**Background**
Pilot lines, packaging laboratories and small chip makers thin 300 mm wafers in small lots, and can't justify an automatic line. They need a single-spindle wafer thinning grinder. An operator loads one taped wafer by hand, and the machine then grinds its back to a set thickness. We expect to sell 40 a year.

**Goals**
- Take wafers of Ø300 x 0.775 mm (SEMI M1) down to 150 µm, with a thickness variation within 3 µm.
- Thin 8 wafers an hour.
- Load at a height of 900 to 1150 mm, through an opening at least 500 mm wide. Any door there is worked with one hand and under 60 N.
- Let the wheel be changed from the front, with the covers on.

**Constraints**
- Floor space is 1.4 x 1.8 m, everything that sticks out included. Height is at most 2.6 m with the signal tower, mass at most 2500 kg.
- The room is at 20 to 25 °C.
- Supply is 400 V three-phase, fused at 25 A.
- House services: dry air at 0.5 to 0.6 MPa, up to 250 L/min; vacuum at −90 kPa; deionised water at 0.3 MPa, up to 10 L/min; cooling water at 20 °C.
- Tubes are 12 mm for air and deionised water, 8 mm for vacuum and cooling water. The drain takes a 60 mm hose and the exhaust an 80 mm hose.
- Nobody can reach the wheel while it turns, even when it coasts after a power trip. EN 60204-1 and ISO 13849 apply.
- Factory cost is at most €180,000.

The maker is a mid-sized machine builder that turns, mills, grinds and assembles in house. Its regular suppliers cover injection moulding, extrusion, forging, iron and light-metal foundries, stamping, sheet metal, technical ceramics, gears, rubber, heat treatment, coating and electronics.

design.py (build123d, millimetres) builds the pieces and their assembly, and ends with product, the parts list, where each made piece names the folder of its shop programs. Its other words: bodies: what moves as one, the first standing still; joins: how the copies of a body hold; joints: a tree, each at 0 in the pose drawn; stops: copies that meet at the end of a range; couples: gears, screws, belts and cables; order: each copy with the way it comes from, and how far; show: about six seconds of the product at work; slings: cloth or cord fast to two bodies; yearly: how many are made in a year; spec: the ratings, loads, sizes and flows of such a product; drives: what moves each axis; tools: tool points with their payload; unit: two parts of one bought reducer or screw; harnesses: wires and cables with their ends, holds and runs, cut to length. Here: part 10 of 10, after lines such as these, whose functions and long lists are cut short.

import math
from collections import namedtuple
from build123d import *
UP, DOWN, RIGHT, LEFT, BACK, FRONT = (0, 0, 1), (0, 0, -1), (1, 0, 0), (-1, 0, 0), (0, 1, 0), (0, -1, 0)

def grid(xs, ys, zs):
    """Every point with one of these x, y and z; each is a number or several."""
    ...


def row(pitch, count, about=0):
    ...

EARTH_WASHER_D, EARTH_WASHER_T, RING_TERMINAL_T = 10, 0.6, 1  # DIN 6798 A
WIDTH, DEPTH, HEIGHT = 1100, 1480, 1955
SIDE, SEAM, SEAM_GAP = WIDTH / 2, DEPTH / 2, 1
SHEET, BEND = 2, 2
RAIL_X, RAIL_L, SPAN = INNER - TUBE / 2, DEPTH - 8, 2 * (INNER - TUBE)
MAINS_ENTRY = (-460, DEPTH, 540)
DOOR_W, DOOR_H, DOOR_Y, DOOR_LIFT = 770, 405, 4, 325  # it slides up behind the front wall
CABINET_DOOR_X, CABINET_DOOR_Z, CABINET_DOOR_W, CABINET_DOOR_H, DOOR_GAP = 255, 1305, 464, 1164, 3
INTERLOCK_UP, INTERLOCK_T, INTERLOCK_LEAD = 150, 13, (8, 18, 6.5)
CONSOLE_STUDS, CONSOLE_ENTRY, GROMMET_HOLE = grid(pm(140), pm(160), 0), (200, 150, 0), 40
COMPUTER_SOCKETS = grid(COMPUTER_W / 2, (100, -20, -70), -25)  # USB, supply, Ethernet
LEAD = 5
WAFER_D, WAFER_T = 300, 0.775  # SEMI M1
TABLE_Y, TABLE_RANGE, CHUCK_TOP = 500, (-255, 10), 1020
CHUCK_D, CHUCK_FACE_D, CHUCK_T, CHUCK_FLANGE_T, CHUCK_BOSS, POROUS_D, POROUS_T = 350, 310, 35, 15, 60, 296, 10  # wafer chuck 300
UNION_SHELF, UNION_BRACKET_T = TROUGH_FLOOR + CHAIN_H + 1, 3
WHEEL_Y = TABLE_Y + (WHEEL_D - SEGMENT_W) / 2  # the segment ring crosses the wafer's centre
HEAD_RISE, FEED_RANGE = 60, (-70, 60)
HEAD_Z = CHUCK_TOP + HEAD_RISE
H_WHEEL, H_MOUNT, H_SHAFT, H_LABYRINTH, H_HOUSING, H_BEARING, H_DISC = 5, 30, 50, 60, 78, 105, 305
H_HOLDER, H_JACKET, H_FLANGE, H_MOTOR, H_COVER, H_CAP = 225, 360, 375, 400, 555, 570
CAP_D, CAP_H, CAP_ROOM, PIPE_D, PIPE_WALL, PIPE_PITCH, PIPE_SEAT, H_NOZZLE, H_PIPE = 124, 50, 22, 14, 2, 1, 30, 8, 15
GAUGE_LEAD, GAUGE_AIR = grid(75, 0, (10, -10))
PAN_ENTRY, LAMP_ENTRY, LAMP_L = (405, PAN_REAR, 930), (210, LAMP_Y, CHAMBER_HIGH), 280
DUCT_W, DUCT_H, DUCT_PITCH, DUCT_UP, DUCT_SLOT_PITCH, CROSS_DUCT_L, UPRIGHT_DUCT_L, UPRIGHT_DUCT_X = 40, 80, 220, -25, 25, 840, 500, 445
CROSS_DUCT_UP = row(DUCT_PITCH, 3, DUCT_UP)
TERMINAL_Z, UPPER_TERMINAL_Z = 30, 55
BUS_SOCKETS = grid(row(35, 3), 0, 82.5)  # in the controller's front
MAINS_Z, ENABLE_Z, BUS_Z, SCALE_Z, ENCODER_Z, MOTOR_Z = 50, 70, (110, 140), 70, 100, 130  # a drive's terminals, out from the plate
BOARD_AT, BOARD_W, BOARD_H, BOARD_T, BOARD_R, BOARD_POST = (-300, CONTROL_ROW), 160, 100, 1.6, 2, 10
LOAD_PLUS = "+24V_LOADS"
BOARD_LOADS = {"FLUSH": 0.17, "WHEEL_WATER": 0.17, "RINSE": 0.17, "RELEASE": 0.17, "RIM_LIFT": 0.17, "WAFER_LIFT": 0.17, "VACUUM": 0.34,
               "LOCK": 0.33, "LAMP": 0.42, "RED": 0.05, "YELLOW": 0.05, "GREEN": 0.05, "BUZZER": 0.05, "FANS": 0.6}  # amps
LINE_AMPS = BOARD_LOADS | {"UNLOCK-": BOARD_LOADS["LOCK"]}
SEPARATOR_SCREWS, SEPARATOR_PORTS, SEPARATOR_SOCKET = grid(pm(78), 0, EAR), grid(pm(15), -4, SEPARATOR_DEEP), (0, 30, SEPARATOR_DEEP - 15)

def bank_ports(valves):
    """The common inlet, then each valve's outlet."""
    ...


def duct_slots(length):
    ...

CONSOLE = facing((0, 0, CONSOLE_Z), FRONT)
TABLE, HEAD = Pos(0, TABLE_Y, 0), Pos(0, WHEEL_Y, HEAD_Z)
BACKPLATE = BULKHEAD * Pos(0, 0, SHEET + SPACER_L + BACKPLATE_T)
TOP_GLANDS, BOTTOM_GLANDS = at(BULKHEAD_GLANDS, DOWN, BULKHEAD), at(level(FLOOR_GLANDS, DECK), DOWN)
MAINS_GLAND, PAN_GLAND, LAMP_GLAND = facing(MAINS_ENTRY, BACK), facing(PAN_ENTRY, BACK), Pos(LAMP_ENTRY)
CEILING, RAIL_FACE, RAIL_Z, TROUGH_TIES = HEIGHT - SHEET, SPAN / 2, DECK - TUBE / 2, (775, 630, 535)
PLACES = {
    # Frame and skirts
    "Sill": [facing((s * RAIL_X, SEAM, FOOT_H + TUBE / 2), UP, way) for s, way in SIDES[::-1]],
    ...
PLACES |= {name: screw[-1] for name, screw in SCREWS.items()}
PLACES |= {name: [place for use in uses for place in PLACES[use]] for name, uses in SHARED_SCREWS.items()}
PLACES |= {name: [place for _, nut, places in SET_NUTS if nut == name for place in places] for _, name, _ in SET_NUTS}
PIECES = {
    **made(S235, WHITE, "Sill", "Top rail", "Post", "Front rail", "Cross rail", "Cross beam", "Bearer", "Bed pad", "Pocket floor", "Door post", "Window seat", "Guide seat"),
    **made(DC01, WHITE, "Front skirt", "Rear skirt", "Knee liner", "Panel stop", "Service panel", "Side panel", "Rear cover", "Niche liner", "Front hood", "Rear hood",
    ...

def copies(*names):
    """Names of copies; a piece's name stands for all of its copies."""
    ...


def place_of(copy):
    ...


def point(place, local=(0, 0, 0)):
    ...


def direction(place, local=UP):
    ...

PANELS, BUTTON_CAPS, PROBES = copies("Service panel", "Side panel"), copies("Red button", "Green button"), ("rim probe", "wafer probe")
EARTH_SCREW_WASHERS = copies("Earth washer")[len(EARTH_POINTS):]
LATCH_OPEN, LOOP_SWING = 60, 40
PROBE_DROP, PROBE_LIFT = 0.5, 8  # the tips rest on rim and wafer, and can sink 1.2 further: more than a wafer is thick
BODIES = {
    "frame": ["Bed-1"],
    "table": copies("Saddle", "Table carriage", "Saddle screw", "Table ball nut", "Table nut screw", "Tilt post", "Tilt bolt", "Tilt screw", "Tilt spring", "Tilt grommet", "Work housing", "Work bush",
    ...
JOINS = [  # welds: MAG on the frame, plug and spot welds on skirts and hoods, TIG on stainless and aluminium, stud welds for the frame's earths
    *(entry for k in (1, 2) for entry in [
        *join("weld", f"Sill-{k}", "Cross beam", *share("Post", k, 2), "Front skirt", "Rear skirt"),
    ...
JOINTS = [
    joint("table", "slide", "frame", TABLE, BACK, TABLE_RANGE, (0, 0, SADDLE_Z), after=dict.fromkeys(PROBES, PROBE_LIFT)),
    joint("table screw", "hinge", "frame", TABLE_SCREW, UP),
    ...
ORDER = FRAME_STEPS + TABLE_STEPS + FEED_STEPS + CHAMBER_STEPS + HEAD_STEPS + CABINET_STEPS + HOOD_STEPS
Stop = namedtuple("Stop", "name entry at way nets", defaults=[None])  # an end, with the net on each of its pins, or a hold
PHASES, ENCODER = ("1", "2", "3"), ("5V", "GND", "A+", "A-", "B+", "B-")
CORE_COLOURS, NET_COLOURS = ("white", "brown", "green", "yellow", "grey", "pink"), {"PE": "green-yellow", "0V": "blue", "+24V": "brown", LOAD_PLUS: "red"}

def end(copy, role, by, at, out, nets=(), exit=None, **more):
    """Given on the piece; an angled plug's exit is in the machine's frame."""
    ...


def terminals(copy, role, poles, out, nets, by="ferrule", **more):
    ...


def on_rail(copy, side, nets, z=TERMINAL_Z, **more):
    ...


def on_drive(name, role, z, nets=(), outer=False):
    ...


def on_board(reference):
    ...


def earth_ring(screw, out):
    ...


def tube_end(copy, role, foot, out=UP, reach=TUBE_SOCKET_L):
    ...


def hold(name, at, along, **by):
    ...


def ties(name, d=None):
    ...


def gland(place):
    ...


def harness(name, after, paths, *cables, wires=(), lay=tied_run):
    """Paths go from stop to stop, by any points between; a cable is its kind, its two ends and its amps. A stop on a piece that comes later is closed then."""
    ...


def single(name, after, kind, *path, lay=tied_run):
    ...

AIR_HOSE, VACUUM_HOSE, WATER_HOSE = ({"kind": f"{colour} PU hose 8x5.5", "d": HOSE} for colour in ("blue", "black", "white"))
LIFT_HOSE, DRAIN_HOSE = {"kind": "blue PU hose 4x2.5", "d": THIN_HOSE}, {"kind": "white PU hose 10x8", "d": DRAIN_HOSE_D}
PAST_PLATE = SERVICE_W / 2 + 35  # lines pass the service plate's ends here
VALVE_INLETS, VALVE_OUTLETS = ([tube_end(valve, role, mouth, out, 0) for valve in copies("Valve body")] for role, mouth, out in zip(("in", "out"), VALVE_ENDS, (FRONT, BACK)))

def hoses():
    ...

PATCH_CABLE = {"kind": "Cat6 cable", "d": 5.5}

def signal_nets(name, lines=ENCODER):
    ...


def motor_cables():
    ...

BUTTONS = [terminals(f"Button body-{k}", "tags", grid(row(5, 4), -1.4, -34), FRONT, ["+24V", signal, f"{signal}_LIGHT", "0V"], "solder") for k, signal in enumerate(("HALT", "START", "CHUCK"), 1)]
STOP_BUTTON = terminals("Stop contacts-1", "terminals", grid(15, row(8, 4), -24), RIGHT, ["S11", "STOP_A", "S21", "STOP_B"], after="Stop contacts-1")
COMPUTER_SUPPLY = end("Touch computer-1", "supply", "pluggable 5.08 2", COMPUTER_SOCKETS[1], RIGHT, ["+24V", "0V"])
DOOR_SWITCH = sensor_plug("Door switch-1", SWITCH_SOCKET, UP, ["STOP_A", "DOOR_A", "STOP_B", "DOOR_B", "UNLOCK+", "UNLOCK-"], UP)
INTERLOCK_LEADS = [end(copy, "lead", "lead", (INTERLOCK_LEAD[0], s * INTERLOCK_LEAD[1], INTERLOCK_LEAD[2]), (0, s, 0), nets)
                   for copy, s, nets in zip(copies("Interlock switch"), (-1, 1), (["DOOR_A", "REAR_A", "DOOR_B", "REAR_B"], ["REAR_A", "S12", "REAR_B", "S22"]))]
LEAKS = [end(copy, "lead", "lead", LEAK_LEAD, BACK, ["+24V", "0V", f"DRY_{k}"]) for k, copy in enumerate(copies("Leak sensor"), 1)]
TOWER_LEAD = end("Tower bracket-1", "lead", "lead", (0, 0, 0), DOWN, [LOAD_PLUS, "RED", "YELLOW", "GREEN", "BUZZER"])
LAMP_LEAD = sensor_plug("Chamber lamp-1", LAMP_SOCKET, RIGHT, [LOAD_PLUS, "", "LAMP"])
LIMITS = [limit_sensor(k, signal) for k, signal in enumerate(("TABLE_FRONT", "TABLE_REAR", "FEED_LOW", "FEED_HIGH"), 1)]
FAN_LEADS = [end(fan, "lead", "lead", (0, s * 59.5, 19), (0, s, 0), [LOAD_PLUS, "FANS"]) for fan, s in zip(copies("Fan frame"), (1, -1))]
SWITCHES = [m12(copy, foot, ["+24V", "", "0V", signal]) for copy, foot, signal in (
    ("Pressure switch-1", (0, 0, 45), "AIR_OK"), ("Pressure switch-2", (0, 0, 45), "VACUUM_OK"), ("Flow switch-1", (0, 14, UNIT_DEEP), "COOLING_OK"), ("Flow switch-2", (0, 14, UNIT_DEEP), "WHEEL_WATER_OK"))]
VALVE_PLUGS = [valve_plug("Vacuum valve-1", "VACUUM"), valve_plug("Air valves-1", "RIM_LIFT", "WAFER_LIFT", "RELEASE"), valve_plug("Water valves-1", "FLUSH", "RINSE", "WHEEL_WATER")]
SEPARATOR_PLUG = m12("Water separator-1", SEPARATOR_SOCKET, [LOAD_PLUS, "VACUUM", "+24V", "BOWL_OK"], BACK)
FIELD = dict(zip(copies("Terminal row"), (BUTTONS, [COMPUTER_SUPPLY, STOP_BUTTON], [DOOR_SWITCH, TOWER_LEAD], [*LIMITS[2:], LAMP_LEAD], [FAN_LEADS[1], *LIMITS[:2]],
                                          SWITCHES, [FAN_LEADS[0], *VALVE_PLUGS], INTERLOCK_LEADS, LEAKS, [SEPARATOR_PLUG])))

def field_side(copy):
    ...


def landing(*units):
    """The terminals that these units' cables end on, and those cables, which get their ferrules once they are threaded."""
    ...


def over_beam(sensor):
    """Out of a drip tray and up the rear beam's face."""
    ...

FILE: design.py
def control_cables():
    ((buttons, button_cables), (console, console_cables), (door, door_cables), (column, column_cables), (table, table_cables), (switches, switch_cables), (valves, valve_cables),
     (interlocks, interlock_cables), (leaks, leak_cables), (separator, separator_cables)) = (landing(*(stop for stop in stops if stop not in FAN_LEADS)) for stops in FIELD.values())
    to_console, to_door, to_column, to_gauges, to_table, to_switches, to_valves, to_leaks = map(gland, TOP_GLANDS[2:] + BOTTOM_GLANDS[3:])
    console_tie, door_tie, column_tie, gauge_tie, table_tie = ties("strain relief")
    wall, floor, rail, side, pan, (cross_rail,) = (ties(name) for name in ("console wall", "console floor", "right rail", "column", "pan", "cross rail"))
    door_roof, entry = ties("door, front roof"), point(CONSOLE, CONSOLE_ENTRY)
    door_post, beam, post = ties("door post"), ties("rear beam"), ties("rear post")
    grommets = [hold(copy, point(place_of(copy), (0, 0, -SHEET / 2)), RIGHT, by=copy) for copy in copies("Lead grommet")]
    ethernet = end("Touch computer-1", "network", "RJ45", COMPUTER_SOCKETS[2], RIGHT), end("Controller-1", "network", "RJ45", BUS_SOCKETS[0], UP, keyed="numbered", fitted_in_place=True)
    gauges = [end(copy, "lead", "lead", GAUGE_LEAD, RIGHT, signal_nets(probe.split()[0], ("OSC+", "OSC-", "SIG", "GND"))) for copy, probe in zip(copies("Gauge case"), PROBES)]
    lifts = [(tube_end(copy, "air", GAUGE_AIR, RIGHT), tube_end("Air valves-1", f"port {k + 1}", bank_ports(3)[k])) for k, copy in enumerate(copies("Gauge case"), 1)]
    amplifier = on_rail("Gauge amplifier-1", 1, [net for gauge in gauges for net in gauge.nets.values()])
    wet, dry = (tube_end("Water separator-1", f"port {k}", foot) for k, foot in enumerate(SEPARATOR_PORTS, 1))
    vacuum, vacuum_valve, (middle_post,), under_rail = VALVE_OUTLETS[1], tube_end("Vacuum valve-1", "port 1", bank_ports(1)[0]), ties("middle post"), ties("under cross rail")[1]
    return [
        harness("Table sensors", "@backplate", [[LIMITS[0], grommets[0], *rail, (450, 1120, RAIL_Z), *ties("sensor riser"), (350, 1060, 1890), to_table, table_tie, table],
                                                [LIMITS[1], grommets[1], (465, 565, 757), rail[1]]], *table_cables),
        harness("Column sensors and lamp", "@backplate", [[LAMP_LEAD, gland(LAMP_GLAND), (*LAMP_ENTRY[:2], 1440), *ties("lamp"), (256, side[0].at.Y, 1230), *side, (195, side[0].at.Y, 1890),
                                                           to_column, column_tie, column], *zip(LIMITS[2:], ties("column sensors"), side[1:])], *column_cables),
        harness("Gauges", "@chamber", [*([stop, pan[0]] for stop in (*gauges, *(air for air, _ in lifts))), *([cross_rail, outlet] for _, outlet in lifts),
                                       [*pan, gland(PAN_GLAND), (340, 1148, PAN_ENTRY[2]), *ties("gauge riser"), (275, 1060, 1890), to_gauges, gauge_tie, amplifier],
                                       [gland(PAN_GLAND), *ties("bed flange"), (375, 1125, 712), (380, 1125, 580), (380, 1250, 580), cross_rail]],
                *(("4x0.14 screened cable", gauge, amplifier, 0.01) for gauge in gauges), *((LIFT_HOSE, *lift) for lift in lifts)),
        harness("Switches", "@backplate", [[to_switches, switches], *([stop, to_switches] for stop in SWITCHES)], *switch_cables),
        harness("Valves and separator", "@backplate", [
            [to_valves, valves], [to_valves, separator], *([stop, to_valves] for stop in VALVE_PLUGS), [SEPARATOR_PLUG, middle_post],
            *([port, (middle_post.at.X + 10, port.at.Y, port.at.Z), (middle_post.at.X, 640, middle_post.at.Z), middle_post] for port in (wet, dry)),
            [middle_post, (450, 860, 595), (455, 1047, 595), vacuum], [middle_post, (PAST_PLATE, 900, 590), under_rail],
            [under_rail, (PAST_PLATE, 1400, 575), (210, 1400, 526), vacuum_valve], [under_rail, (395, 1290, 600), (to_valves.at.X, to_valves.at.Y, 590), to_valves]],
                *valve_cables, *separator_cables, (VACUUM_HOSE, vacuum, dry), (VACUUM_HOSE, wet, vacuum_valve)),
        harness("Leak sensors", "@backplate", [
            [LEAKS[2], *over_beam(LEAKS[2]), *beam, *post, *ties("rear rail, leaks"), (to_leaks.at.X, 1420, 560), (to_leaks.at.X, to_leaks.at.Y, 550), to_leaks, leaks],
            [LEAKS[1], *over_beam(LEAKS[1]), beam[3]], [LEAKS[0], *over_beam(LEAKS[0]), post[0]]], *leak_cables),
        harness("Cabinet interlocks", "@rear hood", [
            [INTERLOCK_LEADS[1], *door_post[:2], (0, 1437, CABINET_DOOR_Z - INTERLOCK_UP), *door_post[2:], *ties("interlocks"), (-90, 1215, 680), interlocks],
            [INTERLOCK_LEADS[0], door_post[2]]], *interlock_cables),
        *(harness(f"Fan {k}", "@rear hood", [[lead, tie, *ties(f"fan {k}"), landing(lead)[0]]], *landing(lead)[1]) for k, (lead, tie) in enumerate(zip(FAN_LEADS, ties("fans")), 1)),
        harness("Door switch and tower", "Tower screw-1", [[DOOR_SWITCH, (515, 70, 1020), *ties("door switch"), (515, 12, 1800), (280, 80, 1935), *door_roof,
                                                            (280, SEAM, 1905), *ties("door, rear roof"), to_door, door_tie, door], [TOWER_LEAD, *ties("tower"), door_roof[0]]], *door_cables),
        harness("Console", "@console box", [
            [BUTTONS[0], *floor, (220, -30, 1418), *wall[::-1], (entry[0] + 6, -40, entry[2] - 3), (entry[0] + 6, 70, entry[2] - 3), (130, 110, 1935), *ties("console, front roof"),
             (130, SEAM, 1905), *ties("console, rear roof"), to_console, console_tie, buttons],
            [console_tie, console], *zip(BUTTONS[1:], floor[1:]), [STOP_BUTTON, wall[1]], [COMPUTER_SUPPLY, wall[0]], [ethernet[0], (wall[0].at.X, *tuple(ethernet[0].at)[1:]), wall[0]],
            [to_console, (40, 1240, 1890), *ties("ethernet"), (-167, 1215, 1700), (-167, 1330, 1560), ethernet[1]]], *button_cables, *console_cables, (PATCH_CABLE, *ethernet)),
        single("Usb", "@console box", {"kind": "USB cable", "d": 4, "amps": 0.5}, end("Usb socket-1", "lead", "lead", (0, 0, -18), DOWN), *ties("usb"), (440, 40, 1790),
               (entry[0] - 8, 50, entry[2] + 7), (entry[0] - 8, -25, entry[2] + 7), (225, -50, entry[2] + 7), (225, -50, 1729), end("Touch computer-1", "usb", "USB-A", COMPUTER_SOCKETS[0], RIGHT)),
    ]


# ================================================================ Wiring of the backplate
def wires_between(stops, size):
    """Each net goes from end to end in the order given; the earth goes out to each from a terminal of its own. Bridges join a row's like terminals."""
    found = []
    for net in dict.fromkeys(net for stop in stops for net in stop.nets.values()):
        first, *others = pins = [(stop, its) for stop in stops if (its := [f"{stop.name}.{pin}" for pin in stop.nets if stop.nets[pin] == net])]
        starts = [(first[0], pin) for pin in first[1]] if net == "PE" else [(stop, its[-1]) for stop, its in pins]
        found += [[net, start, its[0], *size(net, before, stop)] for (before, start), (stop, its) in zip(starts, others)]
    return found


def ducted_run(a, between, b):
    line = [a.at, *map(Vector, between), b.at]
    legs = {(q - p).length: (p, q) for p, q in zip(line, line[1:])}
    p, q = legs[max(legs)]
    ducts = copies("Cross duct" if abs(q.X - p.X) > abs(q.Z - p.Z) else "Upright duct")
    duct = min(ducts, key=lambda copy: (place_of(copy).position - (p + q) / 2).length)
    return {"via": [a.name, *between, b.name], **({"in": duct} if max(legs) > 0.6 * sum(legs) and (a.nets is None or sum(legs) > 160) else {"dressed": True})}


def in_ducts(stops, spine, lane):
    """Each row of terminals is wired through the nearest free slot into a cross duct; the upright duct at x = spine joins these. The bundle lies so far off the plate."""
    entries = {}
    for stop in stops:
        x, up, _ = (BACKPLATE.inverse() * Pos(stop.at)).position
        if abs(x) > UPRIGHT_DUCT_X:  # from the side wall straight into the upright duct
            up = DUCT_UP + min(slot for slot in duct_slots(UPRIGHT_DUCT_L) if DUCT_UP + slot > up + 40)
            entries[spine, up, 0] = [stop, (x, up, 122), (x, up, lane)]
            continue
        side = round(stop.way.Z) or (1 if up > BOARD_AT[1] else -1)
        duct = min((duct for duct in CROSS_DUCT_UP if (duct - up) * side > 0), key=lambda duct: abs(duct - up))
        slot = min((slot for slot in duct_slots(CROSS_DUCT_L) if (slot, duct, side) not in entries), key=lambda slot: abs(slot - x))
        entries[slot, duct, side] = [stop, *[(x, up, lane + 15)] * ("board" in stop.entry), (slot, duct - side * (DUCT_W / 2 + 8), lane)]
    ways = []
    for (slot, duct, _), lead in entries.items():
        along = sorted({x for x, its, _ in entries if its == duct and (x - slot) * spine >= 0} | {spine}, reverse=spine < 0)
        rise = sorted({its for _, its, _ in entries if min(duct, DUCT_UP) <= its <= max(duct, DUCT_UP)} - {duct}, reverse=duct > DUCT_UP)
        ways.append([*lead, *grid(along, duct, lane), *grid(spine, rise, lane)])
    laid, paths = set(), []
    for stop, *way in sorted(ways, key=len, reverse=True):  # each goes as far as the bundle that is there already
        paths.append([stop, *way[:1 + next((k for k, p in enumerate(way) if p in laid), len(way))]])
        laid |= set(way)
    forks = {p: hold(f"fork {k}", point(BACKPLATE, p), UP if p[0] == spine else RIGHT) for k, p in enumerate(sorted({path[-1] for path in paths}), 1)}
    return [[stop, *(forks.get(p, point(BACKPLATE, p)) for p in way)] for stop, *way in paths]

def panel_wiring():
    def lines(k, *more):
        return [*(f"{k}L{phase}" for phase in PHASES), *more]

    def isolator(side, nets):
        return terminals("Isolator body-1", "top" if side > 0 else "bottom", grid(row(12, 4), side * 29, -30), (0, side, 0), nets)

    mains = [  # with the section and the current of what each end may be wired with
        (on_rail("Earth terminal row-1", 1, ["PE"] * 7), 6, 0), (isolator(1, lines(1, "PE")), 6, 17), (on_rail("Main breaker-1", 1, lines(1)), 6, 17),
        (on_rail("Branch breaker-1", 1, lines(1)), 2.5, 0.6), (on_rail("Branch breaker-1", -1, lines(2)), 1.5, 0.6), (on_rail("Power supply-1", -1, lines(2, "PE")), 1.5, 0.6),
        (on_rail("Main breaker-1", -1, lines(3)), 6, 16), (on_rail("Contactor-1", -1, lines(3)), 6, 16), (on_rail("Contactor-1", 1, lines(4)), 6, 16), (on_rail("Contactor-2", 1, lines(4)), 6, 16),
        (on_drive("Inverter", "mains", MAINS_Z, lines(5, "PE", "BRAKING+", "BRAKING-")), 6, 13), (on_rail("Contactor-2", -1, lines(5)), 6, 16), (on_rail("Branch breaker-2", -1, lines(5)), 2.5, 4),
        (on_drive("Feed drive", "mains", MAINS_Z, lines(6, "PE")), 1.5, 2.2), (on_rail("Branch breaker-2", 1, lines(6)), 1.5, 4),
        (on_drive("Chuck drive", "mains", MAINS_Z, lines(6, "PE")), 1.5, 1.8), (on_drive("Table drive", "mains", MAINS_Z, lines(6, "PE")), 1.5, 0.7),
        (on_drive("Braking resistor", "terminals", 12, ["BRAKING+", "BRAKING-", "PE"]), 1.5, 2.6)]
    ratings = {stop.name: rating for stop, *rating in mains}

    def mains_size(net, *ends):
        section, amps = map(min, zip(*(ratings[stop.name] for stop in ends)))
        return f"{section} mm2 600 V {NET_COLOURS.get(net, 'black')}", amps

    def control_size(net, *_):
        return {"+24V_IN": ("1.5 mm2 red", 6.4), "+24V": ("0.75 mm2 red", 3.5), "+24V_BOARD": ("0.75 mm2 red", 2.9), "0V": ("0.75 mm2 white", 3.5),
                "+24V_DRIVES": ("1 mm2 red", 2.4), "0V_DRIVES": ("1 mm2 white", 2.4), LOAD_PLUS: ("0.75 mm2 red", 1.6)}.get(net, ("0.5 mm2 blue", LINE_AMPS.get(net, 0.05)))

    def strip(copy):
        return on_rail(copy, -field_side(copy), [net for stop in FIELD[copy] for net in stop.nets.values()])

    supply, drive_supply = ["+24V", "0V"], ["0V_DRIVES", "+24V_DRIVES"]
    enable, readings = ["STO_A", "STO_B", *drive_supply], signal_nets("Height", ("RIM", "WAFER", "COMMON"))
    strips = [strip(copy) for copy in FIELD]
    control = [
        on_board("J1"), on_rail("Control breaker-2", -1, ["+24V_BOARD"]), on_rail("Power supply-1", 1, ["+24V_IN", "0V", "0V", *drive_supply]),
        *(on_rail(breaker, 1, ["+24V_IN"]) for breaker in copies("Control breaker")), on_rail("Control breaker-1", -1, ["+24V"]), *strips[5:], on_board("J4"), on_board("J5"),
        *(on_drive(f"{axis} drive", "enable", ENABLE_Z, enable) for axis in ("Table", "Chuck")),
        on_rail("Contactor-1", -1, ["0V", "K1_OFF"], UPPER_TERMINAL_Z), on_rail("Contactor-2", -1, ["0V", "K1_OFF"], UPPER_TERMINAL_Z),
        on_rail("Contactor-1", 1, ["K1_COIL", "RESET"], UPPER_TERMINAL_Z), on_rail("Contactor-2", 1, ["K2_COIL", "S34"], UPPER_TERMINAL_Z),
        on_rail("Safety relay-1", -1, ["K1_COIL", "K2_COIL", "STO_A", "STO_B", "S34", "SAFE"]), on_rail("Safety relay-1", 1, [*supply, "S11", "S12", "S21", "S22"]),
        on_rail("Analogue module-1", 1, [*supply, *readings]),
        on_rail("Digital module-2", 1, [*supply, "RESET", *(button.nets["3"] for button in BUTTONS)]),
        on_rail("Digital module-2", -1, ["SAFE", "RESISTOR_OK", *(button.nets["2"] for button in BUTTONS), "STANDSTILL"]),
        on_rail("Digital module-1", 1, [*supply, *(f"{load}_ON" for load in BOARD_LOADS)]), on_board("J2"), on_board("J3"),
        on_rail("Digital module-1", -1, [list(stop.nets.values())[-1] for stop in [*LIMITS, *SWITCHES, *LEAKS, SEPARATOR_PLUG]]), on_rail("Controller-1", 1, supply),
        on_drive("Braking resistor", "thermostat", 28, ["+24V", "RESISTOR_OK"]), on_drive("Inverter", "enable", ENABLE_Z, enable), on_drive("Feed drive", "enable", ENABLE_Z, enable),
        on_rail("Standstill monitor-1", -1, [*supply, LOAD_PLUS, "UNLOCK+", "LOCK", "UNLOCK-", "STANDSTILL"]), *strips[:4], on_rail("Gauge amplifier-1", -1, [*supply, *readings]), strips[4]]
    outside = point(MAINS_GLAND, (0, 0, 40))
    feeder = Stop("supply", {"by": "open", "at": outside, "out": FRONT}, Vector(outside), Vector(FRONT), dict(zip("1234", lines(0, "PE"))))
    earth, aslant = on_rail("Earth terminal row-1", -1, ["PE"] * 3), direction(Rot(0, 0, 30), LEFT)
    tails = (FRONT, aslant, FRONT, FRONT, FRONT, BACK, FRONT, BACK, aslant, FRONT, FRONT)  # each ring's tail passes a flat of its nut
    studs = [end(stud, "ring", "ring M5", (0, 0, SHEET + EARTH_WASHER_T), out, ["PE"]) for stud, out in zip(copies("Earth stud", "Frame stud"), tails)]
    bed, pan = earth_ring("Earth screw-2", RIGHT), earth_ring("Earth screw-3", LEFT)
    mains = [stop for stop, _, _ in mains]
    return [
        harness("Supply", "@rear hood", [[feeder, gland(MAINS_GLAND), (-450, 1315, MAINS_ENTRY[2]), gland(BOTTOM_GLANDS[0]), *ties("supply"), isolator(-1, lines(0, "PE"))]],
                ("4x6 cable", feeder, isolator(-1, lines(0, "PE")), 17)),
        harness("Earthing", "@rear hood", [[earth, studs[0]], [earth, (20, 1230, 680), *ties("earth"), studs[1]], [earth, (50, 1240, 667), *ties("frame earth"), studs[8]]],
                wires=wires_between([earth, studs[8], studs[1], studs[0]], lambda *_: ["6 mm2 green-yellow"])),
        harness("Front hood earth", "@front hood", [studs[6:8]], wires=wires_between(studs[6:8], lambda *_: ["6 mm2 flex green-yellow"])),
        *(harness(name, EARTH_SCREW_WASHERS[2], [path], wires=wires_between([path[0], path[-1]], lambda *_: ["6 mm2 flex green-yellow"]))
          for name, path in (("Bed earth", [studs[9], (-RAIL_X, 990, 670), (-375, 990, bed.at.Z), bed]), ("Pan earth", [studs[10], pan]))),
        *(harness(f"Door earth {k}", "@rear hood", [[hood, *grid((hood.at.X, door.at.X), DEPTH - 45, CABINET_DOOR_Z - 130), door]],
                  wires=wires_between([hood, door], lambda *_: ["6 mm2 flex green-yellow"])) for k, hood, door in zip((1, 2), studs[2:4], studs[4:])),
        harness("Mains wiring", "Board screw-1", in_ducts(mains, UPRIGHT_DUCT_X, 20), wires=wires_between(mains, mains_size), lay=ducted_run),
        harness("Control wiring", "Board screw-1", in_ducts(control, -UPRIGHT_DUCT_X, 45), wires=wires_between(control, control_size), lay=ducted_run),
    ]


HOSES, MOTOR_CABLES, CONTROL_CABLES, PANEL_WIRING = hoses(), motor_cables(), control_cables(), panel_wiring()

# ================================================================ The product
PROBES_UP, PROBES_DOWN = dict.fromkeys(PROBES, PROBE_LIFT), dict.fromkeys(PROBES, 0)
GRINDING_FORCE = 300

product = {
    "name": "Single-spindle 300 mm wafer thinning grinder",
    "yearly": 40,
    "pieces": PIECES,
    "bodies": BODIES,
    "joins": JOINS,
    "joints": JOINTS,
    "stops": [
        *({"joint": "table", "at": end, "between": ["Saddle-1", f"Buffer-{k}"]} for k, end in enumerate(TABLE_RANGE, 1)),
        *({"joint": "feed", "at": end, "between": ["Lift plate-1", f"Buffer-{k}"]} for k, end in enumerate(FEED_RANGE, 3)),
        *({"joint": "loading door", "at": end, "between": ["Loading door-1", "Door guide-1"]} for end in (0, DOOR_LIFT)),
        *({"joint": f"cabinet door {k}", "at": 0, "between": [f"Cabinet door-{k}", f"Door seal-{k}"]} for k in (1, 2)),
    ],
    "couples": [
        *({"follows": f"{axis.lower()} screw", "drive": axis.lower(), "ratio": 360 / LEAD, "between": [f"{axis} ball screw-1", f"{axis} ball nut-1"], "unit": True} for axis in ("Table", "Feed")),
    ],
    "slings": [[bellows, "frame", "table"] for bellows in copies("Front bellows", "Rear bellows")],  # pleated cloth, fast at both ends; it folds up evenly and is never taut
    "drives": [
        {"joint": "wheel", "by": ["Stator core-1", "Rotor hub-1"], "rated": 17.9, "peak": 27, "speed": 4000 * 6, "brake": False},
        {"joint": "feed", "by": ["Feed motor case-1", "Feed motor shaft-1"], "rated": 8100, "peak": 24000, "speed": 50, "brake": True},
        {"joint": "table", "by": ["Table motor case-1", "Table motor shaft-1"], "rated": 1430, "peak": 4300, "speed": 200, "brake": False},
        {"joint": "chuck", "by": ["Chuck stator-1", "Chuck rotor-1"], "rated": 9.2, "peak": 27, "speed": 500 * 6, "brake": False},
        *({"joint": probe, "by": [f"Gauge case-{k}", f"Gauge rocker-{k}"], "rated": 0.3, "peak": 0.3, "speed": 30, "brake": False} for k, probe in enumerate(PROBES, 1)),
        *({"joint": f"fan {k}", "by": [f"Fan frame-{k}", f"Fan rotor-{k}"], "rated": 0.015, "peak": 0.02, "speed": 2800 * 6, "brake": False} for k in (1, 2)),
    ],
    "tools": [{"on": "Porous plate-1", "at": [0, TABLE_Y, CHUCK_TOP], "payload_kg": 2}, {"on": "Wheel mount-1", "at": [0, WHEEL_Y, HEAD_Z], "payload_kg": 5}],
    "order": ORDER,
    # Mains: 400 V three-phase, fused 25 A, 4 x 6 mm2 to the isolator and the main breaker. Drives, supply, frame, cabinet floor and rear hood are earthed from one row,
    # both cabinet doors from the rear hood; front hood, bed and pan from the frame; the wheel spindle by its cable's earth core, on a screw under its cover.
    # Both contactors in series feed the inverter (wheel motor, 14 A, through the feed chain; braking resistor), and by branch breaker 2 the servo drives:
    # feed 4.5 A with its brake, chuck 2.5 A through the table chain, table 1.5 A. Each motor has a screened cable and an encoder cable; the scale goes to the feed drive.
    # Branch breaker 1 feeds the 24 V, 10 A supply. Control breaker 1 takes controller, modules, amplifier, safety relay, contactor coils, sensors and computer, 3.5 A;
    # control breaker 2 takes the interface board, which switches eight valves, door lock, lamp, tower and fans, 2.9 A.
    # The logic of inverter and servo drives, and the feed brake, 2.4 A, have their own pair from the supply, sized for its current limit: bus and encoders stay alive while the contactors are open.
    # Stop button, door switch and both cabinet interlocks lie in series on both channels of the safety relay, which drops the contactors and the drives' torque, and watches the mirror contacts.
    # A spring locks the loading door. Both leads of the coil that frees it pass the standstill monitor, which reads the voltage that the wheel's magnets induce and is fed ahead of
    # the contactors: whatever the controller asks, the door stays locked while the wheel turns, also when it coasts after a trip.
    # Four limit and three leak sensors, two pressure and two flow switches, the separator's float, three buttons and the resistor's thermostat go to the digital modules; both gauges to their amplifier.
    # Air at 6 bar: port, valve, air unit with its switch, tank, both air bearings. Sub air, regulated to 2.5 bar: both probe lifts by 3/2 valves,
    # and the wafer's release by a 2/2 valve and a check valve, which keep the vacuum in and the flushing water out.
    # Vacuum: port, valve, separator, solenoid valve, manifold with its switch, union. The separator's valve switches with that solenoid valve, so it empties into the drain at each change of wafer.
    # Cooling water: port, valve, jacket, flow switch, return port.
    # Grinding water: inlet, valve, then a solenoid valve and a throttle each to manifold, rinse pipe (2 L/min) and water cap (6 L/min); the wheel's line has a flow switch of its own, set to 5.5 L/min.
    # Grease: one nipple a slide feeds a progressive distributor, and that its four carriages and its nut; the table's line runs through the chain.
    "harnesses": HOSES + MOTOR_CABLES + CONTROL_CABLES + PANEL_WIRING,
    "show": [
        {"move": PROBES_UP, "seconds": 0.3},
        {"move": {"table": TABLE_RANGE[0] + 5, "door loop": LOOP_SWING}, "seconds": 0.8},
        {"move": {"loading door": DOOR_LIFT}, "seconds": 0.7},
        {"move": {"loading door": 0}, "seconds": 0.5},
        {"move": {"table": 0}, "seconds": 0.7},
        {"move": {"feed": 5 - HEAD_RISE, **PROBES_DOWN}, "seconds": 0.8},
        {"move": {"wheel": 2880, "chuck": 360, "feed": WAFER_T - HEAD_RISE, "fan 1": 1800, "fan 2": 1800}, "seconds": 2, "steady": True},
        {"move": {"feed": FEED_RANGE[1] / 3, "door loop": 0}, "seconds": 0.7},
    ],
    "spec": {
        "size": [None, None, 2310],
        "grams": 2100 * 1000,
        "mates": [["Chuck frame-1", "wafer chuck 300"]],
        "wafer": WAFER_D, "rpm": 4000, "watts": 11000, "volts": 400, "bar": 6, "range_c": [20, 25],
        "wetted": copies("Porous plate", "Chuck frame", "Water pipe", "Wheel nozzle", "Wheel mount", "Wheel ring", "Rinse pipe", "Pan", "Chamber roof", "Table cover", "Drain pipe", "Drain stub"),
        "meets": ["DI water"],
        "loads": [{"on": "Porous plate-1", "newtons": GRINDING_FORCE, "way": DOWN, "at": [0, TABLE_Y, CHUCK_TOP]},
                  {"on": "Wheel ring-1", "newtons": GRINDING_FORCE, "way": UP, "at": [0, TABLE_Y, HEAD_Z + H_WHEEL]}],
        "flows": [{"of": "vacuum", "bar": -0.9, "in": [0, TABLE_Y - 34, UNION_SHELF + 13], "out": [130, TABLE_Y, CHUCK_TOP - POROUS_T - 2.5], "bore": 4.5},
                  {"of": "water", "bar": 3, "in": point(HEAD, (0, 0, H_CAP + CAP_H + 15)), "out": point(HEAD, (27, 0, H_NOZZLE + 4)), "bore": 2},
                  {"of": "water", "bar": 3, **{mouth: point(place, (0, 0, 15)) for mouth, place in zip(("in", "out"), PLACES["Spindle fitting"][1:3])}, "bore": 3.5}],
    },
}
